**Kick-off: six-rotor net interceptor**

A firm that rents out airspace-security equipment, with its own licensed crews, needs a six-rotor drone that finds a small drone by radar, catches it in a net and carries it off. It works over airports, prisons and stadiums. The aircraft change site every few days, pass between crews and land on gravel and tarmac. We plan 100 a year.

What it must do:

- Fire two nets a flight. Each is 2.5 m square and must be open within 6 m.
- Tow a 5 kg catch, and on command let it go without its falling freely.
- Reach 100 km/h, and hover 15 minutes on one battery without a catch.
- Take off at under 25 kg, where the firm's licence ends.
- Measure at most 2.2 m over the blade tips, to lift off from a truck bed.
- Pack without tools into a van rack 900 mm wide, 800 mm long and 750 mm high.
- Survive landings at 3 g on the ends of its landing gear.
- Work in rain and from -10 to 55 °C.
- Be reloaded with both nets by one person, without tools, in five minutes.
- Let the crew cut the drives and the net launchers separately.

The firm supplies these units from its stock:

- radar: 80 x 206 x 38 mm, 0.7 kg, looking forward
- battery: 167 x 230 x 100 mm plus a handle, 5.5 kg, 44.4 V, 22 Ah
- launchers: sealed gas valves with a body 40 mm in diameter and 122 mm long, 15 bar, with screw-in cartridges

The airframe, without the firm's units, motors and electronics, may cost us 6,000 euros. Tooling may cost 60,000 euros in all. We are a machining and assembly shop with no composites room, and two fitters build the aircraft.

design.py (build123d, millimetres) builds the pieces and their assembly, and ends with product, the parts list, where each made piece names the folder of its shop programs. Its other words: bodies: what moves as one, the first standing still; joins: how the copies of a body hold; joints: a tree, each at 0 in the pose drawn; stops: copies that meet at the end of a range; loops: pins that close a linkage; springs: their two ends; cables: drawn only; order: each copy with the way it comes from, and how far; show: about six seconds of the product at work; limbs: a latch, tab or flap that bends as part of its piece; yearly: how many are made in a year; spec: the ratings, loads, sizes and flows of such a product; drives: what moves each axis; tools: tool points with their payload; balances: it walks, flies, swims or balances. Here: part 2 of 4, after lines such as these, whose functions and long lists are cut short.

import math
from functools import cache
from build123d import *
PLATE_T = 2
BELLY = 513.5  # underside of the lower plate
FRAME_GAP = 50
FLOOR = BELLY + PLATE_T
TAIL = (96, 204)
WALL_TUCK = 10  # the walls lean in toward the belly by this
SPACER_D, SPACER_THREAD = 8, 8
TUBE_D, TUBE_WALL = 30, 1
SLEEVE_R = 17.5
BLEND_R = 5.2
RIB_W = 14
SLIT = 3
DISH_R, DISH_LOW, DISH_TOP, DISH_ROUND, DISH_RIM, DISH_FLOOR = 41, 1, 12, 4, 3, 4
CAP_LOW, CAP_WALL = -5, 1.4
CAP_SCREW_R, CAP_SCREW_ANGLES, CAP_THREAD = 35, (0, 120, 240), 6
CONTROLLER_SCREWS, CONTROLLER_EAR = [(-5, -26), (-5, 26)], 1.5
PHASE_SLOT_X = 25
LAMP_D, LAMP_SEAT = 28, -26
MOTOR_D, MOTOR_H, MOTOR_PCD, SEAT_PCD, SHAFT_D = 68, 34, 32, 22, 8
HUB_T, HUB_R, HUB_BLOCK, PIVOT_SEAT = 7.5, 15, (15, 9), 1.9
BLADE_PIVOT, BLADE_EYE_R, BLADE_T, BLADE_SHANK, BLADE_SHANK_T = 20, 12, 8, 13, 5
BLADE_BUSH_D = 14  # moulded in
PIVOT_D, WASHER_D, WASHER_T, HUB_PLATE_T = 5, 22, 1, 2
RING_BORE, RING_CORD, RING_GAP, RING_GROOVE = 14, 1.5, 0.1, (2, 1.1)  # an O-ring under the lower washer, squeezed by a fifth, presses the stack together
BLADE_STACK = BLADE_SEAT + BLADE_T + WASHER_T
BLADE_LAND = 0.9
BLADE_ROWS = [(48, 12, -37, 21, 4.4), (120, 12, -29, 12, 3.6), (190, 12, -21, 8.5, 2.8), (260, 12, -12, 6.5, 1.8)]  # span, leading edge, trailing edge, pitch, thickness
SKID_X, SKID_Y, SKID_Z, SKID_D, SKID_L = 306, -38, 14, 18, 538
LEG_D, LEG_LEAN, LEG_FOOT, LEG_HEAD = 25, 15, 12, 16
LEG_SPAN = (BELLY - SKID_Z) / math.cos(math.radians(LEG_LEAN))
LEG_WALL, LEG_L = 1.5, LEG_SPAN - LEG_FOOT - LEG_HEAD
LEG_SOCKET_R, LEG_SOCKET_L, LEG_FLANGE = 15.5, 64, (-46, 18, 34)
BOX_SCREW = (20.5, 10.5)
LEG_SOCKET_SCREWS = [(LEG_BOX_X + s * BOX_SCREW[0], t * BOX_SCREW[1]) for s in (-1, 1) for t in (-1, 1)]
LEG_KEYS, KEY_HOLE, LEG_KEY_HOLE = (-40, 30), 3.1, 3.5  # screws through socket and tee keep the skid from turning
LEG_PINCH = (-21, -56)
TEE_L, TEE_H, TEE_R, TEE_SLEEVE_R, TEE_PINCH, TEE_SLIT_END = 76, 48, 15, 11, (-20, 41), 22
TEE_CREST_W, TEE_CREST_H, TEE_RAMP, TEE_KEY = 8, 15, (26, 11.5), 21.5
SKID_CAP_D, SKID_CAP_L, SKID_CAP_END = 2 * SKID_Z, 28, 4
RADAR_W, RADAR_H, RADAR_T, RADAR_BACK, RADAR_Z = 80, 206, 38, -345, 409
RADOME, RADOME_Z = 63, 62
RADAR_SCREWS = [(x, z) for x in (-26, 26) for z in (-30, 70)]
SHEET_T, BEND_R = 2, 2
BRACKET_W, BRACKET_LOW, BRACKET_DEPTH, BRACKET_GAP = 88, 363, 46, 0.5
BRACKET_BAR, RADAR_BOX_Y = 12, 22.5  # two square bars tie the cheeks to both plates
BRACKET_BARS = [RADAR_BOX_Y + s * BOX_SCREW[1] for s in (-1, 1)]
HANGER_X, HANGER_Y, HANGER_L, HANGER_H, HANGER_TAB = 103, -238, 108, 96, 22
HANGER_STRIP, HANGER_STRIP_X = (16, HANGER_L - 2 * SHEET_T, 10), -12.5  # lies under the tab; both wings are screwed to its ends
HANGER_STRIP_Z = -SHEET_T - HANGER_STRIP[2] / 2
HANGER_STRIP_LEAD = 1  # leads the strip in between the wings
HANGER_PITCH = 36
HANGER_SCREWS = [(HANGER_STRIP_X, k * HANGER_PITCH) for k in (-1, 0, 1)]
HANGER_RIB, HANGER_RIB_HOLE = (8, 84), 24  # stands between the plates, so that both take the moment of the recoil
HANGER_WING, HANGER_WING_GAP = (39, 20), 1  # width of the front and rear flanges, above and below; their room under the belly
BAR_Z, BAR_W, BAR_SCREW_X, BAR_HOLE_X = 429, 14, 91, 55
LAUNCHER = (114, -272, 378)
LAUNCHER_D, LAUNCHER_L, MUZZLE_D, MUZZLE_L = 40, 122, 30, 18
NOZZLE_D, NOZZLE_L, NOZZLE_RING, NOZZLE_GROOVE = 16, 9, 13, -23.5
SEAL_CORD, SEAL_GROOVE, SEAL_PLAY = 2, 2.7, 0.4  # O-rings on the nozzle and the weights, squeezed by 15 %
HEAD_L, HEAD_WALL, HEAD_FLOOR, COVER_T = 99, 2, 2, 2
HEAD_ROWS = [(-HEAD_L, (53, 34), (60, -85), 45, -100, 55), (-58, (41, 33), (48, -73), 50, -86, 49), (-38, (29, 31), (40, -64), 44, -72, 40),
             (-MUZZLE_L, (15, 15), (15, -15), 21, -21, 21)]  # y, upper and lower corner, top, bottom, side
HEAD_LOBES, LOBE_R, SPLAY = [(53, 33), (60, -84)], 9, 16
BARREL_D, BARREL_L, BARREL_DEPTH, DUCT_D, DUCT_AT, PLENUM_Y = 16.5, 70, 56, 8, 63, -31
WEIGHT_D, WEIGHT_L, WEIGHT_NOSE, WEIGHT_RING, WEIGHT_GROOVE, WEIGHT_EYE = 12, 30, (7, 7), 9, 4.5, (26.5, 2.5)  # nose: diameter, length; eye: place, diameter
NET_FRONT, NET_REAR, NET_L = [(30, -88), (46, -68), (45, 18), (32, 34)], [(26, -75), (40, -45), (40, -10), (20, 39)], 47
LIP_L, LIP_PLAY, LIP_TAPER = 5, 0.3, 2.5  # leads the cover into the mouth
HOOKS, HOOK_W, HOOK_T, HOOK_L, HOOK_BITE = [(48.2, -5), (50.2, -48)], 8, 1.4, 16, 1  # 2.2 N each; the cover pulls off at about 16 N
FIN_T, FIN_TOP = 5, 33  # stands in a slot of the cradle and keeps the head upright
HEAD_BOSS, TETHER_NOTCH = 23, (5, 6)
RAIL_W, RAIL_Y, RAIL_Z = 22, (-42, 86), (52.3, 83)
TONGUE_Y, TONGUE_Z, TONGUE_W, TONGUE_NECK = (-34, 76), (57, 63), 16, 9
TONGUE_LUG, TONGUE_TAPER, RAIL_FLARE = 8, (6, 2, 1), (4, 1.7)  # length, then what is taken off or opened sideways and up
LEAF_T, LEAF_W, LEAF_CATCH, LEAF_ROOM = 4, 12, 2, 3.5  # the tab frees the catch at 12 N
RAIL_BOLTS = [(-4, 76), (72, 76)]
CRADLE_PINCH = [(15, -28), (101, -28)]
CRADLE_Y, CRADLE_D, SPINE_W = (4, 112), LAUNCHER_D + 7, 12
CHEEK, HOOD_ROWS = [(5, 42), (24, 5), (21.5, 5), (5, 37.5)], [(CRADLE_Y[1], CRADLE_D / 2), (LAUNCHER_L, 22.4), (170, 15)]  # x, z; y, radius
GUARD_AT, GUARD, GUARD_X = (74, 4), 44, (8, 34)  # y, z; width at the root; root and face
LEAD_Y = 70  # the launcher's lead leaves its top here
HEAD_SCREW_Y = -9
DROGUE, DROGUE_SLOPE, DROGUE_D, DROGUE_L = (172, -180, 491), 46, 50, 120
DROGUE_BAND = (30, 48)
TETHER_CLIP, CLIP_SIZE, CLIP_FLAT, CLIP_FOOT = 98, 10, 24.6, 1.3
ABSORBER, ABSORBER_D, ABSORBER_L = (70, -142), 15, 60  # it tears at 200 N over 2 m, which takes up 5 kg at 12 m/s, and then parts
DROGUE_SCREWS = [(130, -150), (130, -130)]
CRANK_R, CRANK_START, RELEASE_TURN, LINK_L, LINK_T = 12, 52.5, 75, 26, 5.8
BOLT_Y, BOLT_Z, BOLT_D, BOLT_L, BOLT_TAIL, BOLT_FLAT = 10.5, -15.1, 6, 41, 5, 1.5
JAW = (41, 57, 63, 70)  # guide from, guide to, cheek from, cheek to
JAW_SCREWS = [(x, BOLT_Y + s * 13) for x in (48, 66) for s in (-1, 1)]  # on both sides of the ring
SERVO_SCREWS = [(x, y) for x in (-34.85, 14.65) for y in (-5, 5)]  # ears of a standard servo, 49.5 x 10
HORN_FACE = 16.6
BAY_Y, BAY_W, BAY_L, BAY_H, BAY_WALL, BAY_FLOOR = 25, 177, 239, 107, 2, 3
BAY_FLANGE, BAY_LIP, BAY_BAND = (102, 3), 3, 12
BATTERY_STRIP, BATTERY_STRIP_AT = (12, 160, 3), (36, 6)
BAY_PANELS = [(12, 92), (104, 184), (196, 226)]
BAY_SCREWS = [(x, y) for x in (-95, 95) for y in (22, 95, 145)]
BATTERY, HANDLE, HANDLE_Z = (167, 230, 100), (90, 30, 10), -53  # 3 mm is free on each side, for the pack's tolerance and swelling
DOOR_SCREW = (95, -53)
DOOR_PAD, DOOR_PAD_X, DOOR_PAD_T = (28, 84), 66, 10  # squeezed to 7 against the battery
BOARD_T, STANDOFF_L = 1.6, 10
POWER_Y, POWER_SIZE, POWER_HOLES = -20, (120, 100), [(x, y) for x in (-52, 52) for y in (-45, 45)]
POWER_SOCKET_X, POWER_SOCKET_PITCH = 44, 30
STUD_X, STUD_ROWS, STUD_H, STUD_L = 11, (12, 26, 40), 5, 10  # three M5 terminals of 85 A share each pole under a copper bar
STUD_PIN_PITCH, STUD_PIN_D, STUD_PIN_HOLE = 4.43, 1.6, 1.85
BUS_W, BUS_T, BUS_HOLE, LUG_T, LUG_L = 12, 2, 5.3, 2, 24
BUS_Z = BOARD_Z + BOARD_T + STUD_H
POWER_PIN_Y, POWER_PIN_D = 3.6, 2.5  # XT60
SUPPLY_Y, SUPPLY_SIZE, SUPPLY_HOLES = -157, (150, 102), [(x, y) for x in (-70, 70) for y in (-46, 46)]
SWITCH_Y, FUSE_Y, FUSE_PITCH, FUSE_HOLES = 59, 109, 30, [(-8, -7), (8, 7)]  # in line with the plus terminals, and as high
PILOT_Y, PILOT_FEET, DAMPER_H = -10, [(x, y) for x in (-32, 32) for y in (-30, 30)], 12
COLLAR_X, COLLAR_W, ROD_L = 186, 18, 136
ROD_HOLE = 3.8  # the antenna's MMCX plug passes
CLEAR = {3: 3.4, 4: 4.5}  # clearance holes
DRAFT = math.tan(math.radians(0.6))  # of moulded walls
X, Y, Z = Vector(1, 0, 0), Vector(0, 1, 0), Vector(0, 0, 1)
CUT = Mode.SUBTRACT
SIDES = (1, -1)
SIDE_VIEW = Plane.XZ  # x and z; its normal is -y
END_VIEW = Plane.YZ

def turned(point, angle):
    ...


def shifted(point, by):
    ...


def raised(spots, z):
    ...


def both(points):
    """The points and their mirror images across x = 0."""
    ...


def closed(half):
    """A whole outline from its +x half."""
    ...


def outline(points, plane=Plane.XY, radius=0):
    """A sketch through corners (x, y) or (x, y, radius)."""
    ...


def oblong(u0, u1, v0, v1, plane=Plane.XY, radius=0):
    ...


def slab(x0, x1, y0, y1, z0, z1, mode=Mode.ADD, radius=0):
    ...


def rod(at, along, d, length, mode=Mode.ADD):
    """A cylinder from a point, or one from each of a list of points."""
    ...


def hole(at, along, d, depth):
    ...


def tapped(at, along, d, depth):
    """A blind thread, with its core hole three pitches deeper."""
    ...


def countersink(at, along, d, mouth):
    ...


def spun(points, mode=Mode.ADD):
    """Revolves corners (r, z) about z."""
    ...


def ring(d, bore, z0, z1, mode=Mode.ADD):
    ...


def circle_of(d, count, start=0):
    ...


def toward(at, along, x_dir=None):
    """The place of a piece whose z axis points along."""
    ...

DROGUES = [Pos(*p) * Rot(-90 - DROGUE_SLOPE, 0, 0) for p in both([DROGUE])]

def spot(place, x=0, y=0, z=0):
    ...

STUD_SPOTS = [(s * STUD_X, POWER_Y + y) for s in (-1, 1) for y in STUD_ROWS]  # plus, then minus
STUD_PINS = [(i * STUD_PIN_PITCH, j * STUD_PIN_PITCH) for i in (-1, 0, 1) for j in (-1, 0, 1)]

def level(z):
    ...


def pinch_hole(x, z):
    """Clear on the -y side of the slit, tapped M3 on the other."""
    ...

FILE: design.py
def make_pod_cap(lamp=False):
    with BuildPart() as cap:
        spun([(0, CAP_LOW), (DISH_R, CAP_LOW, 5), (DISH_R, DISH_LOW), (0, DISH_LOW)])
        spun([(0, CAP_LOW + CAP_WALL), (DISH_R - 2, CAP_LOW + CAP_WALL, 3), (DISH_R - 2, DISH_LOW), (0, DISH_LOW)], CUT)
        for a in CAP_SCREW_ANGLES:
            p = turned((CAP_SCREW_R, 0), a)
            rod((*p, DISH_LOW), -Z, 8.6, DISH_LOW - CAP_LOW - 1)
            hole((*p, CAP_LOW), Z, CLEAR[3], 6)
            hole((*p, CAP_LOW), Z, 6.2, 3)
        with BuildSketch(level(CAP_LOW)):  # room for the pod's neck
            add(oblong(-45, -20, -SLEEVE_R - 0.3, SLEEVE_R + 0.3))
            Circle(DISH_R - DISH_RIM - 0.3, mode=CUT)
        extrude(amount=7, mode=CUT)
        if lamp:
            rod((0, 0, CAP_LOW), -Z, LAMP_D, CAP_LOW - LAMP_SEAT)
            hole((0, 0, CAP_LOW), -Z, LAMP_D - 3.8, CAP_LOW - LAMP_SEAT)
            extrude(outline(closed([(1.5, LAMP_SEAT), (1.5, -11.5, 1.4)]), END_VIEW), -LAMP_D, mode=CUT)  # the lamp's lead is laid in from below
    return cap.part


def make_hub():
    with BuildPart() as hub:
        with BuildSketch() as plan:
            SlotCenterToCenter(2 * BLADE_PIVOT, 2 * BLADE_EYE_R)
            Circle(HUB_R)
            fillet([v for v in plan.vertices() if 5 < abs(v.X) < HUB_R], BLEND_R)
        extrude(amount=HUB_T)
        slab(-HUB_BLOCK[0] / 2, HUB_BLOCK[0] / 2, -HUB_BLOCK[1] / 2, HUB_BLOCK[1] / 2, HUB_T, HUB_T + BLADE_STACK)  # carries the top plate and stops the blades
        hole((0, 0, 0), Z, SHAFT_D, 3.5)  # on the motor's pilot
        hole(raised(circle_of(SEAT_PCD, 4, 45), 0), Z, CLEAR[3], HUB_T)
        hole(raised(circle_of(SEAT_PCD, 4, 45), HUB_T), -Z, 6, 3.2)
        hole(both([(BLADE_PIVOT, 0, 0)]), Z, 4, HUB_T)
        hole(both([(BLADE_PIVOT, 0, HUB_T)]), -Z, PIVOT_D + 0.05, PIVOT_SEAT)  # the shoulders, not the threads, carry the blades' pull
        width, depth = RING_GROOVE
        with BuildSketch(level(HUB_T)), Locations(*both([(BLADE_PIVOT, 0)])):
            Circle((RING_BORE + RING_CORD + width) / 2)
            Circle((RING_BORE + RING_CORD - width) / 2, mode=CUT)
        extrude(amount=-depth, mode=CUT)
    return hub.part


def make_hub_plate():
    with BuildPart() as plate:
        with BuildSketch():
            SlotCenterToCenter(2 * BLADE_PIVOT, 2 * BLADE_EYE_R)
            with Locations((-BLADE_PIVOT, 0), (BLADE_PIVOT, 0)):
                Circle(PIVOT_D / 2 + 0.025, mode=CUT)
        extrude(amount=HUB_PLATE_T)
    return plate.part


def blade_points(row, hand, side):
    """Points across a blade's section from leading to trailing edge: side 1 on its back, -1 on its face, 0 between them."""
    x, lead, trail, pitch, thick = row
    points = []
    for share, full in ((0, 0), (0.08, 0.55), (0.3, 1), (0.6, 0.8), (0.85, 0.35), (1, 0)):
        y = lead + (trail - lead) * share
        land = BLADE_LAND if pitch else thick
        bulge = (thick - land) * full
        points.append(Vector(x, hand * y, y * math.tan(math.radians(pitch)) + 0.5 * bulge + side * (land + bulge) / 2))
    return points


def blade_section(row, hand):
    back, face = (blade_points(row, hand, side) for side in SIDES)
    steps = [0, 0.1, 0.3, 0.6, 0.85, 1]
    return Face(Wire([Edge.make_spline(back, parameters=steps), Edge.make_line(back[-1], face[-1]), Edge.make_spline(face, parameters=steps), Edge.make_line(face[0], back[0])]))


BLADE_ROOT = (BLADE_SHANK, BLADE_EYE_R, -BLADE_EYE_R, 0, BLADE_SHANK_T)


def make_blade(hand):
    """22 x 7 folding blade; hand 1 turns anticlockwise."""
    with BuildPart() as blade:
        Cylinder(BLADE_EYE_R, BLADE_T)
        slab(0, BLADE_SHANK, -BLADE_EYE_R, BLADE_EYE_R, -BLADE_SHANK_T / 2, BLADE_SHANK_T / 2)
        Cylinder(BLADE_BUSH_D / 2, BLADE_T, mode=CUT)
        loft([blade_section(row, hand) for row in (BLADE_ROOT, BLADE_ROWS[0])], ruled=True)
        loft([blade_section(row, hand) for row in BLADE_ROWS])
    return blade.part


def make_blade_bush():
    """Its ends are square, as the mould shuts on them."""
    with BuildPart() as bush:
        ring(BLADE_BUSH_D, PIVOT_D, 0, BLADE_T)
    return bush.part


def make_antenna_collar():
    with BuildPart() as collar:
        rod((-COLLAR_W / 2, 0, 0), X, TUBE_D + 6, COLLAR_W)
        extrude(oblong(-COLLAR_W / 2, COLLAR_W / 2, 10, 26, SIDE_VIEW, 3), 6, both=True)
        rod((0, 0, 0), -Z, 9, 24)
        hole((-COLLAR_W / 2, 0, 0), X, TUBE_D + 0.1, COLLAR_W)
        slab(-COLLAR_W, COLLAR_W, -0.75, 0.75, 0, 30, CUT)
        hole((0, -10, 21.5), Y, CLEAR[3], 20)
        hole((0, 0, 0), -Z, ROD_HOLE - 0.2, 24)
        hole((0, 0, -17), -Z, 4.1, 8)
    return collar.part


# ---------------------------------------------------------------- landing gear

def make_leg_socket():
    """Along the leg, which comes from -z; the top is cut to the lean of the leg."""
    inner, outer, width = LEG_FLANGE
    top = Plane(Rot(0, LEG_LEAN, 0))
    with BuildPart() as socket:
        extrude(oblong(inner, outer, -width / 2, width / 2, level(-10), 6), 26)
        with BuildSketch(level(-10)) as plan:
            Circle(LEG_SOCKET_R)
            add(oblong(LEG_PINCH[0] - 5, 0, -RIB_W / 2, RIB_W / 2))
            fillet([v for v in plan.vertices() if -LEG_SOCKET_R < v.X < 0], 6.5)
        extrude(amount=10 - LEG_SOCKET_L)
        split(bisect_by=top, keep=Keep.BOTTOM)
        hole((0, 0, -LEG_HEAD), -Z, LEG_D + 0.1, LEG_SOCKET_L)
        countersink((0, 0, -LEG_SOCKET_L), Z, LEG_D - 0.1, LEG_D + 1.1)
        for p in LEG_SOCKET_SCREWS:
            tapped(top.from_local_coords(p), -top.z_dir, 4, 7.5)
        pinch_hole(*LEG_PINCH)
        hole((0, 0, LEG_KEYS[0]), X, 3, LEG_SOCKET_R)
        with BuildSketch(END_VIEW.offset(LEG_PINCH[0] - 5)):
            with Locations((0, -LEG_SOCKET_L)):
                SlotOverall(70, SLIT, rotation=90)
        extrude(amount=14.5, mode=CUT)
    return socket.part


LEG_HOLES = [(LEG_SPAN + LEG_KEYS[0] - LEG_FOOT, X), (LEG_KEYS[1] - LEG_FOOT, -Y)]  # height, side


def make_leg():
    with BuildPart() as leg:
        ring(LEG_D, LEG_D - 2 * LEG_WALL, 0, LEG_L)
        for z, side in LEG_HOLES:
            hole((0, 0, z), side, LEG_KEY_HOLE, LEG_D)
    return leg.part


def make_skid():
    with BuildPart() as skid:
        rod((0, -SKID_L / 2, 0), Y, SKID_D, SKID_L)
        hole((0, -SKID_L / 2, 0), Y, SKID_D - 2 * TUBE_WALL, SKID_L)
        for s in SIDES:
            hole((0, s * TEE_KEY, 0), Z, KEY_HOLE, SKID_D)
    return skid.part


def tee_plan(z, sleeve=False):
    """The tee seen from above: the leg's seat and its rib, or those on the skid's sleeve, blended."""
    with BuildSketch(level(z)) as plan:
        Circle(TEE_R)
        add(oblong(TEE_PINCH[0] - 5, 0, -RIB_W / 2, RIB_W / 2))
        if sleeve:
            add(oblong(-TEE_SLEEVE_R, TEE_SLEEVE_R, -TEE_L / 2, TEE_L / 2))
        offset(amount=BLEND_R)
        offset(amount=-BLEND_R)
    return plan.sketch


def make_tee():
    """Takes 70 N m from the skid at 50 MPa. The skid is bonded in, and the leg is clamped."""
    px, pz = TEE_PINCH
    ramp_y, ramp_z = TEE_RAMP
    with BuildPart() as tee:
        extrude(tee_plan(-TEE_R, sleeve=True), TEE_R + TEE_CREST_H)
        extrude(tee_plan(TEE_CREST_H), TEE_H - TEE_CREST_H)
        flank = turned((TEE_SLEEVE_R - 0.1, 0), -17)
        extrude(outline([*both([flank])[::-1], (TEE_R + 1, TEE_CREST_H), (TEE_R + 1, TEE_H), (px - 5, TEE_H, 4), (px - 5, pz - 5, 4), (-TEE_R - 1, pz - 11, BLEND_R),
                         (-TEE_R - 1, TEE_CREST_H)], SIDE_VIEW), TEE_R, both=True, mode=Mode.INTERSECT)
        with BuildSketch(SIDE_VIEW) as sleeve:
            Circle(TEE_SLEEVE_R)
            Rectangle(TEE_CREST_W, TEE_CREST_H, align=(Align.CENTER, Align.MIN))
            fillet([v for v in sleeve.vertices() if abs(math.hypot(v.X, v.Y) - TEE_SLEEVE_R) < 0.01 and v.Y > 1], BLEND_R)
        extrude(amount=TEE_L / 2, both=True)
        for s in SIDES:
            extrude(outline([(s * ramp_y, TEE_CREST_H), (s * TEE_L / 2, ramp_z), (s * TEE_L / 2, TEE_CREST_H)], END_VIEW), TEE_R, both=True, mode=CUT)
            hole((0, s * TEE_KEY, 0), Z, 3, TEE_CREST_H)
            countersink((0, s * TEE_L / 2, 0), -s * Y, SKID_D - 0.1, SKID_D + 0.9)
        hole((0, -TEE_L / 2, 0), Y, SKID_D + 0.1, TEE_L)
        hole((0, 0, LEG_FOOT), Z, LEG_D + 0.1, TEE_H)
        countersink((0, 0, TEE_H), -Z, LEG_D - 0.1, LEG_D + 1.1)
        hole((0, 0, LEG_KEYS[1]), -Y, 3, TEE_R)
        pinch_hole(px, pz)
        with BuildSketch(END_VIEW.offset(px - 5)), Locations((0, TEE_H)):
            SlotOverall(2 * (TEE_H - TEE_SLIT_END), SLIT, rotation=90)
        extrude(amount=13.5, mode=CUT)
    return tee.part


def make_skid_cap():
    r = SKID_CAP_D / 2
    with BuildPart() as cap:
        spun([(0, 0), (r, 0, 8), (r, SKID_CAP_L - 10, 12), (r - 3, SKID_CAP_L, 0.8), (SKID_D / 2 - 0.25, SKID_CAP_L, 0.6), (SKID_D / 2 - 0.25, SKID_CAP_END), (0, SKID_CAP_END)])
    return cap.part


# ---------------------------------------------------------------- radar bracket and payload hangers

def bend_between(plane, corner, u, v):
    """The section of a square bend in sheet: its outer corner, and the ways (1 or -1) in which its legs leave."""
    size = SHEET_T + BEND_R
    with BuildSketch(plane) as section:
        with Locations((corner[0] + u * size, corner[1] + v * size)):
            Circle(size)
            Circle(BEND_R, mode=CUT)
        add(oblong(corner[0], corner[0] + u * size, corner[1], corner[1] + v * size), mode=Mode.INTERSECT)
    return section.sketch


BEND = SHEET_T + BEND_R  # from a bend's outer corner to its flats
BRACKET_H = BELLY - BRACKET_LOW
BRACKET_HOLES = [(x, RADAR_Z + z - BELLY, CLEAR[4]) for x, z in RADAR_SCREWS] + [(0, -62, 30), (0, -102, 30)]
BRACKET_CHEEK = [(BEND, -BRACKET_H), (16, -BRACKET_H, 4), (BRACKET_DEPTH, -92, 10), (BRACKET_DEPTH, -BRACKET_GAP, 3), (BEND, -BRACKET_GAP)]  # y, z
BRACKET_INSIDE = BRACKET_W - 2 * SHEET_T


def make_radar_bracket():
    """A channel behind the radar, hung by its cheeks. The origin is on the radar's back, at the belly."""
    half = BRACKET_W / 2
    with BuildPart() as bracket:
        slab(BEND - half, half - BEND, 0, SHEET_T, -BRACKET_H, -BRACKET_GAP)
        for s in SIDES:
            extrude(bend_between(level(-BRACKET_H), (s * half, 0), -s, 1), BRACKET_H - BRACKET_GAP, dir=Z)
            extrude(outline(BRACKET_CHEEK, END_VIEW.offset(s * half)), -s * SHEET_T)
        for x, z, d in BRACKET_HOLES:
            hole((x, 0, z), Y, d, SHEET_T)
        hole([(-half, y, -BRACKET_BAR / 2) for y in BRACKET_BARS], X, CLEAR[4], BRACKET_W)
    return bracket.part


def make_radar_bar():
    with BuildPart() as bar:
        Box(BRACKET_INSIDE, BRACKET_BAR, BRACKET_BAR)
        for s in SIDES:
            tapped((s * BRACKET_INSIDE / 2, 0, 0), -s * X, 4, 8)
        hole(both([(BOX_SCREW[0], 0, BRACKET_BAR / 2)]), -Z, 4, BRACKET_BAR)
    return bar.part


HANGER_WING_SHAPE = [(-BEND, -HANGER_H), (-HANGER_WING[1], -HANGER_H, 3), (-HANGER_WING[1], -76), (-HANGER_WING[0], -HANGER_WING_GAP, 3),
                     (-2 * BEND, -HANGER_WING_GAP, 2), (-BEND, -BEND - 1)]  # x, z
HANGER_WING_WINDOW = [(-11, -13, 2), (-27.5, -13, 2), (-14.5, -66, 1.5), (-11, -66, 1.5)]
HANGER_WINDOWS = [[(-42, -14), (-6, -14), (-36, -50), (-42, -50)], [(42, -14), (6, -14), (36, -50), (42, -50)], [(0, -22), (22, -50), (-22, -50)], [(-40, -70), (40, -70), (40, -86), (-40, -86)]]  # y, z
HANGER_BOLTS = [(LAUNCHER[1] + y - HANGER_Y, LAUNCHER[2] + z - BELLY) for y, z in RAIL_BOLTS]


def make_hanger():
    """A truss of bent sheet, alike at both ends. The origin is on its outer face, at the belly."""
    half = HANGER_L / 2
    with BuildPart() as hanger:
        slab(-SHEET_T, 0, BEND - half, half - BEND, -HANGER_H, -BEND)
        for s in SIDES:
            extrude(bend_between(level(-HANGER_H), (0, s * half), -1, -s), HANGER_H - BEND - 1, dir=Z)
            extrude(outline(HANGER_WING_SHAPE, SIDE_VIEW.offset(s * half)), -s * SHEET_T)
        extrude(bend_between(SIDE_VIEW, (0, 0), -1, -1), half - BEND - 4, both=True)
        extrude(outline([(-BEND, BEND + 4 - half), (-BEND, half - BEND - 4), (-HANGER_TAB, half - BEND - 4, 3), (-HANGER_TAB, BEND + 4 - half, 3)]), -SHEET_T)
        extrude(outline(HANGER_WING_WINDOW, SIDE_VIEW), half, both=True, mode=CUT)
        hole((BAR_SCREW_X - HANGER_X, -half, BAR_Z - BELLY), Y, CLEAR[3], HANGER_L)
        hole((HANGER_STRIP_X, -half, HANGER_STRIP_Z), Y, CLEAR[4], HANGER_L)
        for window in HANGER_WINDOWS:
            extrude(outline(window, END_VIEW, 2), -SHEET_T, mode=CUT)
        for y, z in HANGER_BOLTS:
            hole((0, y, z), -X, CLEAR[4], SHEET_T)
        for p in HANGER_SCREWS:
            hole((*p, 0), -Z, CLEAR[4], SHEET_T)
    return hanger.part


def make_hanger_strip():
    with BuildPart() as strip:
        Box(*HANGER_STRIP)
        chamfer(strip.edges().filter_by(Axis.Z).group_by(Axis.X)[-1], HANGER_STRIP_LEAD)
        hole([(0, y, HANGER_STRIP[2] / 2) for _, y in HANGER_SCREWS], -Z, CLEAR[4], HANGER_STRIP[2])
        for s in SIDES:
            tapped((0, s * HANGER_STRIP[1] / 2, 0), -s * Y, 4, 8)
    return strip.part


def make_hanger_rib():
    """A flat bar on edge, lightened between its screws. The origin is in its middle."""
    thick, length = HANGER_RIB
    with BuildPart() as rib:
        Box(thick, length, FRAME_GAP)
        hole([(-thick / 2, s * HANGER_PITCH / 2, 0) for s in SIDES], X, HANGER_RIB_HOLE, thick)
        for s in SIDES:
            tapped([(0, y, s * FRAME_GAP / 2) for _, y in HANGER_SCREWS], -s * Z, 4, SPACER_THREAD)
    return rib.part


def make_cross_bar():
    with BuildPart() as bar:
        with BuildSketch():
            RectangleRounded(2 * BAR_SCREW_X + BAR_W, BAR_W, 3)
            with Locations(*both([(BAR_SCREW_X, 0), (BAR_HOLE_X, 0)])):
                Circle(CLEAR[3] / 2, mode=CUT)
        extrude(amount=SHEET_T)
    return bar.part


# ---------------------------------------------------------------- launcher mounts and net heads

def tongue(y, play, side=0, up=0):
    """The T of the snap mount, across y, with play all round; side and up open it further."""
    (low, high), neck, head = TONGUE_Z, TONGUE_NECK / 2 + play, TONGUE_W / 2 + play
    return outline(closed([(neck + side / 2, RAIL_Z[0] - 1), (neck + side / 2, low - play - up), (head + side, low - play - up), (head + side, high + play + up)]), SIDE_VIEW.offset(-y))


CONTACT = (8, 6, 8)  # a block of spring contacts at 2.54 pitch: width, depth, height
CONTACT_Z = 57.5


def make_payload_rail():
    """The cradle slides in from the front, against the rear wall, and a leaf in the roof snaps down before it.
    The lips begin behind the tongue's lug, so a cradle that is turned round doesn't go in."""
    (front, rear), (low, high), (flare_l, flare) = RAIL_Y, RAIL_Z, RAIL_FLARE
    leaf, slot = TONGUE_Z[1] + 0.3, TONGUE_W / 2 + 0.3
    catch, lips, barb = TONGUE_Y[0] - 0.2, TONGUE_Y[0] + TONGUE_LUG + 0.3, TONGUE_Z[1] - LEAF_CATCH
    with BuildPart() as rail:
        extrude(outline([(front, low), (rear, low), (rear, high, 4), (front, high, 6)], END_VIEW), RAIL_W / 2, both=True)
        extrude(tongue(front, 0.3), TONGUE_Y[1] - front, dir=Y, mode=CUT)
        extrude(outline(closed([(slot + flare, front), (slot, front + flare_l), (slot, lips)]), level(low)), leaf - low, mode=CUT)
        extrude(outline([(lips, TONGUE_Z[0] - 0.3 - flare), (lips + flare_l, TONGUE_Z[0] - 0.3), (lips, TONGUE_Z[0])], END_VIEW), slot, both=True, mode=CUT)
        slab(-slot, slot, front, -2, leaf - 1, leaf + LEAF_T + LEAF_ROOM, CUT)  # its roof stops the leaf before it is overbent
        extrude(outline([(0, leaf), (catch, leaf), (catch, barb), (catch - 1, barb), (front - 3, leaf + 1.5), (front - 3, leaf + LEAF_T), (0, leaf + LEAF_T)], END_VIEW), LEAF_W / 2, both=True)
        extrude(oblong(18, 50, leaf + 4, high - 3, END_VIEW, 3), RAIL_W, both=True, mode=CUT)
        slab(-CONTACT[0] / 2 - 0.1, CONTACT[0] / 2 + 0.1, TONGUE_Y[1], TONGUE_Y[1] + CONTACT[1], CONTACT_Z - CONTACT[2] / 2 - 0.1, CONTACT_Z + CONTACT[2] / 2 + 0.1, CUT)
        hole((0, rear, CONTACT_Z), -Y, 5, 5)
        for y, z in RAIL_BOLTS:
            hole((-RAIL_W, y, z), X, CLEAR[4], 2 * RAIL_W)
    return rail.part


def make_cradle():
    """Two split bands round the launcher, a saddle with its cheeks, and the spine that ends in the tongue."""
    (start, end), top = CRADLE_Y, RAIL_Z[0] - 0.3
    side = outline([(TONGUE_Y[0], top), (TONGUE_Y[0], 42), (-19, 28), (start, 26), (start, 0), (end, 0), (end, 34, 6), (90, top, 6)], END_VIEW)
    with BuildPart() as cradle:
        for s in SIDES:
            extrude(outline([(s * x, z) for x, z in CHEEK], SIDE_VIEW.offset(-start)), end - start, dir=Y)
        extrude(side, CRADLE_D, both=True, mode=Mode.INTERSECT)
        with BuildPart():
            rod((0, start, 0), Y, CRADLE_D, end - start)
            extrude(oblong(start + 22, end - 22, 9, 30, END_VIEW, 4), CRADLE_D, both=True, mode=CUT)
        extrude(side, SPINE_W / 2, both=True)
        slab(-9, 9, TONGUE_Y[0], TONGUE_Y[1], top - 3, top)  # bears under the rail's lips
        for window in ([(12, 28), (34, 28), (34, 46), (-10, 46)], [(42, 30), (94, 30), (84, 46), (42, 46)]):
            extrude(outline(window, END_VIEW, 3), SPINE_W / 2, both=True, mode=CUT)
        taper_l, side, up = TONGUE_TAPER
        loft([tongue(TONGUE_Y[0], 0), tongue(TONGUE_Y[1] - taper_l, 0), tongue(TONGUE_Y[1], 0, -side, -up)], ruled=True)
        slab(-TONGUE_W / 2, TONGUE_W / 2, TONGUE_Y[0], TONGUE_Y[0] + TONGUE_LUG, RAIL_Z[0] - 1, TONGUE_Z[0])
        slab(-FIN_T / 2 - 0.2, FIN_T / 2 + 0.2, TONGUE_Y[0], 1, 0, FIN_TOP + 0.5, CUT)
        slab(-16, 16, start + 22, end - 22, -30, -8, CUT)
        for y, z in CRADLE_PINCH:
            extrude(oblong(y - 7, y + 7, z - 5, -15, END_VIEW, 4), 6, both=True)
            hole((-10, y, z), X, CLEAR[3], 20)
        hole((0, 0, 0), Y, LAUNCHER_D + 0.1, LAUNCHER_L)
        slab(-0.75, 0.75, 0, LAUNCHER_L, -40, 0, CUT)
        slab(-3.1, 3.1, TONGUE_Y[1] - 4, TONGUE_Y[1], CONTACT_Z - 3.1, CONTACT_Z + 3.1, CUT)
        slab(-2.5, 2.5, 0, LEAD_Y, 0, LAUNCHER_D / 2 + 3.5, CUT)  # the launcher's lead slides in along this groove, and is drawn up to the pads
        hole((0, LEAD_Y, CONTACT_Z), -Z, 5.5, 40)
        hole((0, TONGUE_Y[1], CONTACT_Z - 1), -Y, 4, TONGUE_Y[1] - LEAD_Y)
    return cradle.part


def make_cradle_guard():
    """A cap on the saddle's flank, along x and about its own middle; it is alike at both ends, so it fits either side."""
    (_, z), (root, face) = GUARD_AT, GUARD_X
    with BuildPart() as guard:
        for wall, mode in ((0, Mode.ADD), (2, CUT)):
            half = GUARD / 2 - wall
            extrude(oblong(-half, half, z - half, z + half, END_VIEW.offset(root), 14 - wall), face - root - wall, taper=8, mode=mode)
        hole((0, -GUARD, 0), Y, CRADLE_D, 2 * GUARD)
        extrude(outline([*CHEEK[:2], (0, CHEEK[1][1])], SIDE_VIEW), GUARD, both=True, mode=CUT)
    return guard.part


def make_cartridge_hood():
    """A half shell on the cradle's rear band; the cartridge's end stays free for the fingers."""
    with BuildPart() as hood:
        revolve(outline([*((r, y) for y, r in HOOD_ROWS), *((r - 2, y) for y, r in reversed(HOOD_ROWS[1:])), (LAUNCHER_D / 2 + 0.4, CRADLE_Y[1])]), Axis.Y)
        split(bisect_by=level(-2))
    return hood.part


def head_section(row, wall=0, by=0):
    y, upper, lower, top, bottom, side = row
    a, b = (upper[0] - 0.75 * wall, upper[1] - 0.75 * wall), (lower[0] - 0.75 * wall, lower[1] + 0.75 * wall)
    middle = (a[1] + b[1]) / 2
    with BuildSketch(SIDE_VIEW.offset(-y - by)) as section:
        with BuildLine():
            ThreePointArc(b, (side - wall, middle), a)
            ThreePointArc(a, (0, top - wall), (-a[0], a[1]))
            ThreePointArc((-a[0], a[1]), (wall - side, middle), (-b[0], b[1]))
            ThreePointArc((-b[0], b[1]), (0, bottom + wall), b)
        make_face()
    return section.sketch


def barrel_place(x, z):
    """At the muzzle, with z along the shot and y toward the middle of the head."""
    lean = math.tan(math.radians(SPLAY))
    along = Vector(math.copysign(lean, x), -1, math.copysign(lean, z)).normalized()
    return toward((x, -HEAD_L, z), along, along.cross(Y))


BARRELS = [barrel_place(x, z) for x, z in both(HEAD_LOBES)]
LOBE_SPOTS = [barrel.position for barrel in BARRELS]


def head_room():
    """The net's room; the wall is flat inside where the cover's hooks slide."""
    with BuildPart() as room:
        loft([head_section(row, HEAD_WALL, -by) for row, by in zip(HEAD_ROWS, (0, 0, HEAD_FLOOR / 2, HEAD_FLOOR))], ruled=True)
        for x, z in both(HOOKS):
            slab(x + math.copysign(LIP_PLAY, x), 2 * x, -HEAD_L, HOOK_L + 7 - HEAD_L, z - HOOK_W / 2 - 2, z + HOOK_W / 2 + 2, CUT)
    return room.part


def head_notch():
    """The tether lies in an open notch of the rim, and comes free of the head with the cover."""
    width, depth = TETHER_NOTCH
    with BuildPart() as notch:
        extrude(outline(closed([(width / 2 + 0.4, -HEAD_L), (width / 2, depth - HEAD_L, 1.5)]), level(HEAD_ROWS[0][4] - 3)), 15)
    return notch.part


def ducts(d, mode=Mode.ADD):
    """From the plenum behind the net to the breech of each barrel."""
    plenum = Vector(0, PLENUM_Y, 0)
    for barrel in BARRELS:
        run = Vector(spot(barrel, 0, 0, -DUCT_AT)) - plenum
        rod(plenum, run, d, run.length, mode)

def make_net_head():
    """The horn that carries the packed net, with a splayed barrel in each corner. Its neck slips over the launcher's muzzle."""
    bore, seat = (WEIGHT_D + SEAL_PLAY) / 2, (NOZZLE_D + SEAL_PLAY) / 2
    breech = DUCT_D / 2 + 0.6
    with BuildPart() as barrel:
        spun([(0, -BARREL_L), (BARREL_D / 2, -BARREL_L, 6), (BARREL_D / 2, 5), (0, 5)])
    with BuildPart() as barrel_bore:
        spun([(0, 2 - BARREL_L), (breech, 2 - BARREL_L, 3), (breech, -BARREL_DEPTH), (bore, -BARREL_DEPTH), (bore, -5), (bore + 1, 5), (0, 5)])
    with BuildPart() as cord_notch:
        slab(-1.5, 1.5, 0, BARREL_D / 2 + 0.5, -9, 5)
    with BuildPart() as head:
        loft([head_section(row) for row in HEAD_ROWS], ruled=True)
        add(head_room(), mode=CUT)
        with Locations(*BARRELS):
            add(barrel.part)
        split(bisect_by=SIDE_VIEW.offset(HEAD_L), keep=Keep.BOTTOM)
        revolve(outline([(0, 0), (MUZZLE_D / 2 + 3, 0), (MUZZLE_D / 2 + 3, -MUZZLE_L - 1), (seat + 3, -MUZZLE_L - 1), (seat + 3, PLENUM_Y - 9, 4), (0, PLENUM_Y - 9)]), Axis.Y)
        ducts(DUCT_D + 2 * HEAD_WALL)
        rod((0, HEAD_SCREW_Y, 0), X, 11, HEAD_BOSS)
        extrude(outline(closed([(FIN_T / 2, -MUZZLE_L - 1), (FIN_T / 2, -3), (FIN_T / 2 - 1.5, 0)]), level(MUZZLE_D / 2 + 1)), FIN_TOP - MUZZLE_D / 2 - 1)
        revolve(outline([(0, 0), (MUZZLE_D / 2 + 1, 0), (MUZZLE_D / 2 + 0.1, -1), (MUZZLE_D / 2 + 0.1, -MUZZLE_L), (seat + 0.8, -MUZZLE_L), (seat, -MUZZLE_L - 2), (seat, PLENUM_Y - 6, 2), (0, PLENUM_Y - 6)]), Axis.Y, mode=CUT)
        ducts(DUCT_D, CUT)
        with Locations(*BARRELS):
            add(barrel_bore.part, mode=CUT)
            add(cord_notch.part, mode=CUT)
        for x, z in both(HOOKS):
            slab(x, 2 * x, HOOK_L - HEAD_L, HOOK_L + 5.5 - HEAD_L, z - HOOK_W / 2 - 0.3, z + HOOK_W / 2 + 0.3, CUT)
        add(head_notch(), mode=CUT)
        hole((0, HEAD_SCREW_Y, 0), X, CLEAR[4], HEAD_BOSS)
        hole((HEAD_BOSS, HEAD_SCREW_Y, 0), -X, 5, 6)
    return head.part


def make_throw_weight():
    """A piston with an eye for a corner of the net. Its O-ring also keeps it in the barrel until the shot."""
    (nose_d, nose_l), (eye_z, eye_d) = WEIGHT_NOSE, WEIGHT_EYE
    with BuildPart() as weight:
        spun([(0, 0), (WEIGHT_D / 2, 0), (WEIGHT_D / 2, WEIGHT_L - nose_l), (nose_d / 2, WEIGHT_L - nose_l), (nose_d / 2, WEIGHT_L), (0, WEIGHT_L)])
        ends = weight.edges().filter_by(GeomType.CIRCLE).sort_by(Axis.Z)
        chamfer([ends[0], ends[-1]], 0.5)
        ring(WEIGHT_D + 1, WEIGHT_RING, WEIGHT_GROOVE - SEAL_GROOVE / 2, WEIGHT_GROOVE + SEAL_GROOVE / 2, CUT)
        hole((0, -nose_d, eye_z), Y, eye_d, 2 * nose_d)
    return weight.part


def make_net_cover():
    """A tapered lip finds the mouth, and four hooks catch in the wall's windows. Their backs are ramped, so the weights knock the cover off."""
    mouth, lip = HEAD_ROWS[0], HEAD_WALL + LIP_PLAY
    barb = LIP_PLAY + HOOK_BITE
    hook = [(-HOOK_T, 0), (0, 0), (0, HOOK_L - LIP_PLAY), (barb, HOOK_L + HOOK_BITE), (barb, HOOK_L + 1.6), (-0.6, HOOK_L + 5), (-HOOK_T, HOOK_L + 5)]
    with BuildPart() as cover:
        loft([head_section(mouth, lip), head_section(mouth, lip + LIP_TAPER, LIP_L)])
        loft([head_section(mouth, lip + 2), head_section(mouth, lip + LIP_TAPER + 1.3, LIP_L)], mode=CUT)
        hole(LOBE_SPOTS, Y, BARREL_D + 10, LIP_L)
        slab(-TETHER_NOTCH[0], TETHER_NOTCH[0], -HEAD_L, 0, mouth[4], 0, CUT)
        for _, z in HOOKS:
            slab(-80, 80, -HEAD_L, 0, z - HOOK_W / 2 - 2.5, z + HOOK_W / 2 + 2.5, CUT)
        extrude(head_section(mouth), COVER_T, dir=-Y)
        rod(LOBE_SPOTS, -Y, 2 * LOBE_R, COVER_T)
        for x, z in both(HOOKS):
            extrude(outline([(x + math.copysign(1, x) * u, v - HEAD_L) for u, v in hook], level(z)), HOOK_W / 2, both=True)
    return cover.part


# ---------------------------------------------------------------- drogues and tether releases

def make_drogue_tube():
    r = DROGUE_D / 2
    with BuildPart() as tube:
        spun([(0, 0), (r + 2, 0, 5), (r + 2, 24), (r, 26), (r, DROGUE_L - 13), (r - 0.7, DROGUE_L - 12.3), (r - 0.7, DROGUE_L - 10.9), (r, DROGUE_L - 10.2),
              (r, DROGUE_L), (r - 1.6, DROGUE_L), (r - 1.6, 2, 3), (0, 2)])
        slab(-r, r, -r, -CLIP_FLAT, TETHER_CLIP - CLIP_SIZE / 2 - 1, TETHER_CLIP + CLIP_SIZE / 2 + 1, CUT)  # a flat for the tether's clip
    return tube.part


def make_drogue_cap():
    """Four fingers catch in the tube's groove; the drogue pushes them over their ramps at about 15 N"""
    r = DROGUE_D / 2
    finger = [(r + 0.25, 0), (r + 0.25, -10), (r - 0.55, -10.8), (r - 0.55, -11.4), (r + 0.4, -13), (r + 1.45, -13), (r + 1.45, 0)]
    with BuildPart() as cap:
        spun([(3.5, 0), (r + 0.25, 0), (r + 0.25, -7), (r + 3, -7, 1), (r + 3, 2, 2), (3.5, 2)])
        for angle in range(45, 360, 90):
            view = SIDE_VIEW.rotated((0, 0, angle))
            extrude(oblong(r - 1, r + 4, -8, 0, view), 4, both=True, mode=CUT)
            extrude(outline(finger, view), 3, both=True)
    return cap.part


def make_drogue_clamp(side):
    """A split band on a post; drawn in its place under the belly."""
    start, end = DROGUE_BAND
    axis = Plane(DROGUES[0])
    middle = (start + end) / 2
    (inner, y0), (_, y1) = DROGUE_SCREWS
    x = DROGUE[0]
    with BuildPart() as clamp:
        rod(axis.from_local_coords((0, 0, start)), axis.z_dir, DROGUE_D + 7, end - start)
        extrude(oblong(-36, -20, -6, 6, axis.offset(start), 2), end - start)
        slab(inner - 7, x - 6, y0 - 7, y1 + 7, BELLY - 4, BELLY, radius=4)
        loft([oblong(x - 19, x - 7, y0, y1, level(BELLY - 3), 2), oblong(x - 15, x - 3, -143, -130, level(476), 2)])
        extrude(outline([(inner - 7, BELLY), (inner - 7, BELLY - 7), (x - 12, BELLY - 20), (x - 12, BELLY)], SIDE_VIEW.offset(-(y0 + y1) / 2)), 4, both=True)  # a rib between the screws
        hole(axis.origin, axis.z_dir, DROGUE_D + 0.1, DROGUE_L)
        hole(axis.origin, axis.z_dir, DROGUE_D + 5, start - 1)
        extrude(oblong(-40, 0, -0.75, 0.75, axis), DROGUE_L, mode=CUT)
        hole(axis.from_local_coords((-31.5, -10, middle)), axis.y_dir, CLEAR[3], 20)
        for p in DROGUE_SCREWS:
            hole((*p, BELLY), -Z, CLEAR[4], 4)
        if side < 0:
            mirror(about=Plane.YZ, mode=Mode.REPLACE)
    return clamp.part


def make_release_jaw():
    """Guides the release bolt on both sides of the gap in which the tether's ring hangs."""
    with BuildPart() as jaw:
        extrude(outline([(BOLT_Y - 8, 0), (BOLT_Y - 8, BOLT_Z - 8, 7), (BOLT_Y + 8, BOLT_Z - 8, 7), (BOLT_Y + 8, 0)], END_VIEW.offset(JAW[0])), JAW[3] - JAW[0])
        slab(JAW[0], JAW[3] + 1, BOLT_Y - 18, BOLT_Y + 18, -4, 0, radius=4)
        slab(JAW[1], JAW[2], BOLT_Y - 9, BOLT_Y + 9, -30, -7, CUT)
        hole((JAW[0], BOLT_Y, BOLT_Z), X, BOLT_D + 0.3, JAW[3] - JAW[0])
        countersink((JAW[2], BOLT_Y, BOLT_Z), X, BOLT_D, BOLT_D + 1.5)
        for p in JAW_SCREWS:
            hole((*p, 0), -Z, CLEAR[4], 4)
    return jaw.part


def make_release_bolt():
    with BuildPart() as bolt:
        rod((-BOLT_TAIL, 0, 0), X, BOLT_D, BOLT_L)
        chamfer(bolt.edges().sort_by(Axis.X)[-1], 1)
        slab(-BOLT_TAIL, BOLT_TAIL + 1, -4, 4, -4, -BOLT_FLAT, CUT)  # the link lies on this flat
        hole((0, 0, -4), Z, 3, 8)
    return bolt.part


def make_release_link():
    with BuildPart() as link:
        with BuildSketch():
            with Locations((LINK_L / 2, 0)):
                SlotCenterToCenter(LINK_L, 8.4)
            with Locations((0, 0), (LINK_L, 0)):
                Circle(2.1, mode=CUT)
        extrude(amount=LINK_T)
    return link.part


# ---------------------------------------------------------------- battery bay

def bay_tub(wall, floor):
    """The bay's outside, or the room in it; it runs on past the door."""
    half, low = BAY_W / 2 - wall, floor - BAY_H
    with BuildPart() as tub:
        loft([oblong(-half - out, half + out, wall - out, BAY_L + 10, level(z), 5 - wall + out) for z, out in ((low, 0), (0, -low * DRAFT))])
        fillet(tub.edges().group_by(Axis.Z)[0], 4 - wall)
    return tub.part


def make_battery_bay():
    """A ribbed box under the tail, open to the rear; the lower plate is most of its roof."""
    half, (wide, thick), (screw_x, screw_z) = BAY_W / 2, BAY_FLANGE, DOOR_SCREW
    ear = BAY_L - BAY_LIP
    with BuildPart() as bay:
        add(bay_tub(0, 0))
        slab(-wide, wide, 10, BAY_L + 10, -thick, 0, radius=4)
        rod(raised(BAY_SCREWS, -thick), -Z, 11, 1)
        for s in SIDES:
            for y in (y + dy for x, y in BAY_SCREWS if x > 0 for dy in (-8, 8)):
                loft([oblong(s * (half - 1), s * x, y - t, y + t, level(z)) for x, t, z in ((wide - 1, 1.45, -thick), (half + 2, 0.55, 8 - BAY_H))])
            loft([oblong(s * (half - 1), s * x, ear - t, ear, level(z)) for x, t, z in ((wide, 4.4, -thick), (screw_x + 7, 3.8, screw_z - 7), (half + 1, 3.4, screw_z - 40))], ruled=True)
            extrude(oblong(s * (half - 3), s * (screw_x + 5.5), screw_z - 5.5, screw_z + 5.5, SIDE_VIEW.offset(-ear), 3), -BAY_LIP)
            for y0, y1 in BAY_PANELS:
                slab(s * BAY_BAND / 2, s * (half - BAY_BAND), y0, y1, -BAY_H, 1 - BAY_H, CUT, 8)
        add(bay_tub(BAY_WALL, BAY_FLOOR), mode=CUT)
        split(bisect_by=SIDE_VIEW.offset(-BAY_L))
        hole(raised(BAY_SCREWS, 0), -Z, CLEAR[4], thick + 1)
        hole(both([(screw_x, BAY_L, screw_z)]), -Y, 5, 10)
    return bay.part


def make_battery_strip():
    """Holds the battery down, and off the screw heads in the belly; the end toward the door is ramped"""
    width, length, thick = BATTERY_STRIP
    with BuildPart() as strip:
        extrude(outline([(0, 0), (0, -thick), (length - 10, -thick), (length, -1.2), (length, 0)], END_VIEW), width / 2, both=True)
    return strip.part


def make_bay_roof():
    """Covers what stands out behind the lower plate"""
    with BuildPart() as roof:
        slab(-BAY_FLANGE[0], BAY_FLANGE[0], TAIL[1] - WALL_TUCK + 0.5 - BAY_Y, BAY_L, 0, PLATE_T, radius=2)
    return roof.part


def make_battery_door():
    """The battery's handle lies in a pocket between the ribs"""
    half, screws = BAY_W / 2 + 2, both([(DOOR_SCREW[0], 0, DOOR_SCREW[1])])
    wide, out, high = HANDLE
    deep = BAY_WALL + BATTERY[1] + out + 2 - BAY_L
    with BuildPart() as door:
        extrude(outline(closed([(half, -BAY_H, 5), (half, 0)]), SIDE_VIEW), -3)
        rod(screws, Y, 16, 3)
        for z in (DOOR_SCREW[1] + s * 12 for s in SIDES):  # ribs against the pads' push
            extrude(outline(closed([(half - 1, 0), (half - 1, 6), (half - 20, 15, 6)]), level(z)), 1.5, both=True)
        for wall, mode in ((2, Mode.ADD), (0, CUT)):
            extrude(oblong(-wide / 2 - 4 - wall, wide / 2 + 4 + wall, HANDLE_Z - high / 2 - 4 - wall, HANDLE_Z + high / 2 + 4 + wall, SIDE_VIEW, 3 + wall), -deep - wall, mode=mode)
        hole(screws, Y, CLEAR[4], 3)
        extrude(outline(closed([(22, -30, 6), (22, 1)]), SIDE_VIEW), -3, mode=CUT)  # the battery's leads
    return door.part


def make_door_pad():
    with BuildPart() as pad:
        with BuildSketch():
            RectangleRounded(*DOOR_PAD, 5)
        extrude(amount=DOOR_PAD_T)
    return pad.part


# ---------------------------------------------------------------- circuit boards

def make_board(size, holes, pins=()):
    with BuildPart() as board:
        with BuildSketch():
            RectangleRounded(*size, 3)
            with Locations(*holes):
                Circle(1.6, mode=CUT)
            for d, spots in pins:
                with Locations(*spots):
                    Circle(d / 2, mode=CUT)
        extrude(amount=BOARD_T)
    return board.part


def make_power_board():
    pins = [(s * POWER_SOCKET_X, row * POWER_SOCKET_PITCH + t * POWER_PIN_Y) for s in SIDES for row in (-1, 0, 1) for t in SIDES]
    stud_pins = [shifted(pin, (x, y - POWER_Y)) for x, y in STUD_SPOTS for pin in STUD_PINS]
    return make_board(POWER_SIZE, POWER_HOLES, [(POWER_PIN_D + 0.2, pins), (STUD_PIN_HOLE, stud_pins)])


def make_supply_board():
    return make_board(SUPPLY_SIZE, SUPPLY_HOLES)


def make_bus_bar(studs):
    """Tinned copper of 24 mm2, over studs at these places along y."""
    with BuildPart() as bar:
        slab(-BUS_W / 2, BUS_W / 2, studs[0] - BUS_W / 2, studs[-1] + BUS_W / 2, 0, BUS_T, radius=2)
        hole([(0, y, 0) for y in studs], Z, BUS_HOLE, BUS_T)
    return bar.part


# ---------------------------------------------------------------- bought units

MOTOR_BEARINGS = ((19, 2.5, 8.5), (16, 22, 27))  # 698 below and 688 above: outside, from, to


def make_motor_base():
    with BuildPart() as base:
        spun([(7, 0), (MOTOR_D / 2 - 1, 0), (MOTOR_D / 2 - 0.5, 0.5), (MOTOR_D / 2 - 0.5, 5), (29, 5), (20, 7.5), (12, 7.5), (12, 27), (7, 27)])
        for d, z0, z1 in MOTOR_BEARINGS:
            hole((0, 0, z0 if z0 > 10 else 0), Z, d, z1 - z0 * (z0 > 10))
        hole(raised(circle_of(MOTOR_PCD, 4, 45), 0), Z, 4, 7.5)
        slab(PHASE_SLOT_X - 3, PHASE_SLOT_X + 3, -7, 7, 0, 8, CUT, 2.5)
    return base.part


def make_motor_stator():
    with BuildPart() as stator:
        with BuildSketch(level(10.5)):
            Circle(30.5)
            with PolarLocations(26, 24, 7.5):
                Rectangle(10, 1.6, mode=CUT)
        extrude(amount=15)
        with PolarLocations(24.5, 24):  # the coils' heads
            with Locations((0, 0, 18)):
                Box(9, 4, 20)
        hole((0, 0, 0), Z, 24, 30)
    return stator.part


def make_motor_bell():
    r = MOTOR_D / 2
    with BuildPart() as bell:
        spun([(0, 0.5), (SHAFT_D / 2 - 0.02, 0.5), (SHAFT_D / 2 - 0.02, 1.5), (3.5, 1.5), (3.5, 2.4), (SHAFT_D / 2 - 0.02, 2.4), (SHAFT_D / 2 - 0.02, 27.1), (5.3, 27.1), (5.3, 27.6), (14, 27.6), (14, 29.5),
              (r - 1.4, 29.5), (r - 1.4, 6), (r, 6), (r, 25.6), (r - 0.4, 26), (r, 26.4), (r, 30), (r - 1.5, 31.5), (14, 31.5), (14, MOTOR_H), (SHAFT_D / 2 - 0.02, MOTOR_H), (SHAFT_D / 2 - 0.02, MOTOR_H + 3), (0, MOTOR_H + 3)])
        with PolarLocations(r - 2.1, 28):  # the magnets
            with Locations((0, 0, 18)):
                Box(2, 5.4, 15)
        hole(raised(circle_of(SEAT_PCD, 4, 45), MOTOR_H), -Z, 3, 6)
        hole(raised(circle_of(38, 6), MOTOR_H), -Z, 6, 6)
    return bell.part


def make_motor_bearing(k):
    d, z0, z1 = MOTOR_BEARINGS[k]
    with BuildPart() as bearing:
        ring(d, SHAFT_D, z0, z1)
        for z in (z0, z1 - 0.4):  # the seals lie back between the rings
            ring(d - 2.6, SHAFT_D + 2.6, z, z + 0.4, CUT)
    return bearing.part


def make_motor_clip():
    with BuildPart() as clip:
        ring(10.6, 7, 1.6, 2.4)
        slab(0, 6, -1, 1, 0, 3, CUT)
    return clip.part


def make_speed_controller():
    """Its metal back is screwed to the pod on thermal paste."""
    with BuildPart() as controller:
        slab(-25, 15, -22, 22, -9, 0, radius=5)
        slab(-10, 0, -30, 30, -CONTROLLER_EAR, 0, radius=4)
        hole(raised(CONTROLLER_SCREWS, 0), -Z, 3.2, CONTROLLER_EAR)
    return controller.part


def make_lamp():
    with BuildPart() as lamp:
        spun([(0, -10), (LAMP_D / 2 - 0.5, -10, 7), (LAMP_D / 2 - 0.5, 0), (12, 0), (12, 8), (0, 8)])
    return lamp.part


def make_radar():
    """About the middle of its back."""
    w, h = RADAR_W / 2, RADAR_H / 2
    with BuildPart() as radar:
        extrude(oblong(-w, w, -h, h, SIDE_VIEW, 9), RADAR_T)
        chamfer(radar.faces().sort_by(Axis.Y)[0].edges(), 2)
        with BuildSketch(SIDE_VIEW.offset(RADAR_T)):
            with GridLocations(1, 5.5, 1, 8):
                Rectangle(RADAR_W, 2.5)
            with Locations((0, RADOME_Z), (0, -RADOME_Z)):
                RectangleRounded(RADOME, RADOME, 8)
        extrude(amount=-2, mode=CUT)
        with BuildSketch(SIDE_VIEW.offset(6)):  # cooling grooves round the rim
            with GridLocations(RADAR_W, 6, 2, 31):
                Rectangle(4, 2.5)
            with GridLocations(6, RADAR_H, 10, 2):
                Rectangle(2.5, 4)
        extrude(amount=RADAR_T, mode=CUT)
        hole([(x, 0, z) for x, z in RADAR_SCREWS], -Y, 4, 8)
    return radar.part


def make_radome():
    with BuildPart() as radome:
        extrude(oblong(-RADOME / 2, RADOME / 2, -RADOME / 2, RADOME / 2, SIDE_VIEW, 8), 2.5)
    return radome.part


def make_launcher():
    """A sealed, pressure-tested gas valve, along z from the muzzle's shoulder."""
    r, m = LAUNCHER_D / 2, MUZZLE_D / 2
    with BuildPart() as launcher:
        spun([(5, -MUZZLE_L - NOZZLE_L), (NOZZLE_D / 2, -MUZZLE_L - NOZZLE_L, 0.8), (NOZZLE_D / 2, -MUZZLE_L), (m - 1, -MUZZLE_L), (m, 1 - MUZZLE_L), (m, HEAD_SCREW_Y - 2.5), (m - 2, HEAD_SCREW_Y - 2.5), (m - 2, HEAD_SCREW_Y + 2.5), (m, HEAD_SCREW_Y + 2.5), (m, 0),
              (r + 1.5, 0), (r + 1.5, 4), (r, 4), (r, LAUNCHER_L, 4), (0, LAUNCHER_L), (0, 0), (5, 0)])
        ring(NOZZLE_D + 1, NOZZLE_RING, NOZZLE_GROOVE - SEAL_GROOVE / 2, NOZZLE_GROOVE + SEAL_GROOVE / 2, CUT)
    return launcher.part


def make_cartridge():
    with BuildPart() as cartridge:
        spun([(0, 0), (7, 0), (7, 6), (11, 14, 6), (11, 88, 9), (0, 88)])
    return cartridge.part


def make_net_pack():
    with BuildPart() as pack:
        loft([outline(closed(half), SIDE_VIEW.offset(HEAD_L - y), 8) for half, y in ((NET_FRONT, 0), (NET_REAR, NET_L))], ruled=True)
    return pack.part


def make_drogue():
    with BuildPart() as drogue:
        spun([(0, 2), (DROGUE_D / 2 - 1.7, 2, 6), (DROGUE_D / 2 - 1.7, DROGUE_L, 6), (0, DROGUE_L)])
    return drogue.part


def make_cord_clip(d):
    """Along z from its foot; what it holds lies along x, and snaps out at a few newtons."""
    half, middle = CLIP_SIZE / 2, CLIP_FOOT + d / 2
    with BuildPart() as clip:
        slab(-half, half, -d / 2 - 3.5, d / 2 + 3.5, 0, 1, radius=1)
        rod((-3, 0, middle), X, d + 2, 6)
        hole((-half, 0, middle), X, d, CLIP_SIZE)
        slab(-half, half, -0.4 * d, 0.4 * d, middle, middle + d, CUT)
    return clip.part


def make_absorber():
    with BuildPart() as absorber:
        rod((-ABSORBER_L / 2, 0, 0), X, ABSORBER_D, ABSORBER_L)
        fillet(absorber.edges().filter_by(GeomType.CIRCLE), 4)
    return absorber.part


def make_contact_pins():
    with BuildPart() as block:
        slab(-CONTACT[0] / 2, CONTACT[0] / 2, 0, CONTACT[1], -CONTACT[2] / 2, CONTACT[2] / 2)
    return block.part


def make_contact_pads():
    with BuildPart() as block:
        slab(-3, 3, -4, 0, -3, 3)
    return block.part


def make_servo_case():
    with BuildPart() as case:
        slab(-30.3, 10.1, -10, 10, -26.7, 10, radius=1)
        slab(-37.35, 17.15, -10, 10, 0, 2.5, radius=1.6)
        rod((0, 0, 10), Z, 13, 1.6)
        rod((-8, 0, 10), Z, 10, 1.6)
        hole((0, 0, 9.6), Z, 6, 2)
        hole(raised(SERVO_SCREWS, 0), Z, 4.4, 2.5)
    return case.part


def make_servo_horn():
    """The output shaft with its aluminium horn, on a 25-tooth spline."""
    with BuildPart() as horn:
        rod((0, 0, 9.6), Z, 5.9, 3)
        with BuildSketch(level(HORN_FACE)):
            Circle(5.5)
            with Locations((CRANK_R / 2, 0)):
                SlotCenterToCenter(CRANK_R, 7.5)
            with Locations((CRANK_R, 0)):
                Circle(1.5, mode=CUT)
        extrude(amount=-4.5)
        rod((0, 0, HORN_FACE), Z, 5.4, 1.5)
    return horn.part


def make_ring(bore, cord):
    with BuildPart() as torus:
        Torus((bore + cord) / 2, cord / 2)
    return torus.part


def make_battery():
    w, length, h = BATTERY
    with BuildPart() as battery:
        slab(-w / 2, w / 2, 0, length, 0, h)
        fillet(battery.edges(), 4)
        wide, out, high = HANDLE
        z = HANDLE_Z + BAY_H - BAY_FLOOR
        with BuildSketch(level(z)):
            add(outline(closed([(wide / 2, length), (wide / 2, length + out, 10)])))
            add(outline(closed([(wide / 2 - 7, length), (wide / 2 - 7, length + out - 7, 4)])), mode=CUT)
        extrude(amount=high / 2, both=True)
    return battery.part


def make_battery_socket():
    """About the middle of its flange's back; the plug comes from +y."""
    with BuildPart() as socket:
        extrude(oblong(-31, 31, -9, 9, SIDE_VIEW, 4), -2.5)
        extrude(oblong(-20, 20, -7, 7, SIDE_VIEW, 2), 14)
        extrude(oblong(-18, 18, -5, 5, SIDE_VIEW.offset(-2.5), 2), 12, mode=CUT)
        for x in (-26, 26):
            hole((x, 0, 0), Y, 3.2, 2.5)
    return socket.part


def make_battery_plug():
    with BuildPart() as plug:
        extrude(oblong(-18, 18, -5, 5, SIDE_VIEW.offset(-2.5), 2), 12)
        extrude(oblong(-20, 20, -7, 7, SIDE_VIEW.offset(-2.5), 3), -20)
    return plug.part


def make_module(w, length, h, holes, d, fins=0):
    """A boxed unit that stands on z = 0, tapped from below."""
    with BuildPart() as module:
        slab(-w / 2, w / 2, -length / 2, length / 2, 0, h, radius=3)
        if fins:
            with Locations((0, 0, h)):
                with GridLocations((w - 8) / fins, 1, fins, 1):
                    Box((w - 8) / fins / 2, length, 6, mode=CUT)
        hole(raised(holes, 0), Z, d, 8)
    return module.part


def make_power_unit(w, length):
    """The fuse in its holder, or the switch: a low body with two M5 studs on top, tapped from below."""
    high = BUS_Z - FLOOR
    with BuildPart() as unit:
        slab(-w / 2, w / 2, -length / 2, length / 2, 0, high, radius=3)
        slab(2 - w / 2, w / 2 - 2, -7, 7, high, high + 7, radius=2)
        rod([(0, s * FUSE_PITCH / 2, high) for s in SIDES], Z, 5, STUD_L)
        hole(raised(FUSE_HOLES, 0), Z, 4, 8)
    return unit.part


def make_board_terminal():
    with BuildPart() as terminal:
        slab(-5.5, 5.5, -5.5, 5.5, 0, STUD_H)
        rod((0, 0, STUD_H), Z, 5, STUD_L)
        rod(raised(STUD_PINS, 0), -Z, STUD_PIN_D, BOARD_T + 1)
    return terminal.part


def make_cable_lug():
    """About its eye; the cable leaves along y."""
    with BuildPart() as lug:
        slab(-5.5, 5.5, -5.5, 11, 0, LUG_T, radius=3)
        rod((0, 9, 4.5), Y, 9, LUG_L - 9)
        hole((0, 12, 4.5), Y, 7, LUG_L)
        hole((0, 0, 0), Z, BUS_HOLE, LUG_T)
    return lug.part


def make_autopilot():
    with BuildPart() as pilot:
        slab(-38, 38, -36, 36, 0, 2, radius=6)
        slab(-25, 25, -36, 36, 2, 20, radius=4)
        hole(raised(PILOT_FEET, 0), Z, 3.2, 2)
    return pilot.part


def make_damper():
    """A hollow silicone ball between two studs. Four of 0.5 N/mm carry the autopilot at 26 Hz, under the rotors' 65 Hz in the hover."""
    with BuildPart() as damper:
        spun([(0, 0), (4.5, 0), (4.5, 1.5), (8.5, DAMPER_H / 2, 4), (4.5, DAMPER_H - 1.5), (4.5, DAMPER_H), (0, DAMPER_H)])
        spun([(0, 2), (3.7, 2), (7.25, DAMPER_H / 2, 3.1), (3.7, DAMPER_H - 2), (0, DAMPER_H - 2)], CUT)
        hole((0, 0, DAMPER_H / 2), X, 1.5, 9)
        rod((0, 0, 0), -Z, 3, 5)
        rod((0, 0, DAMPER_H), Z, 3, 6.5)
    return damper.part
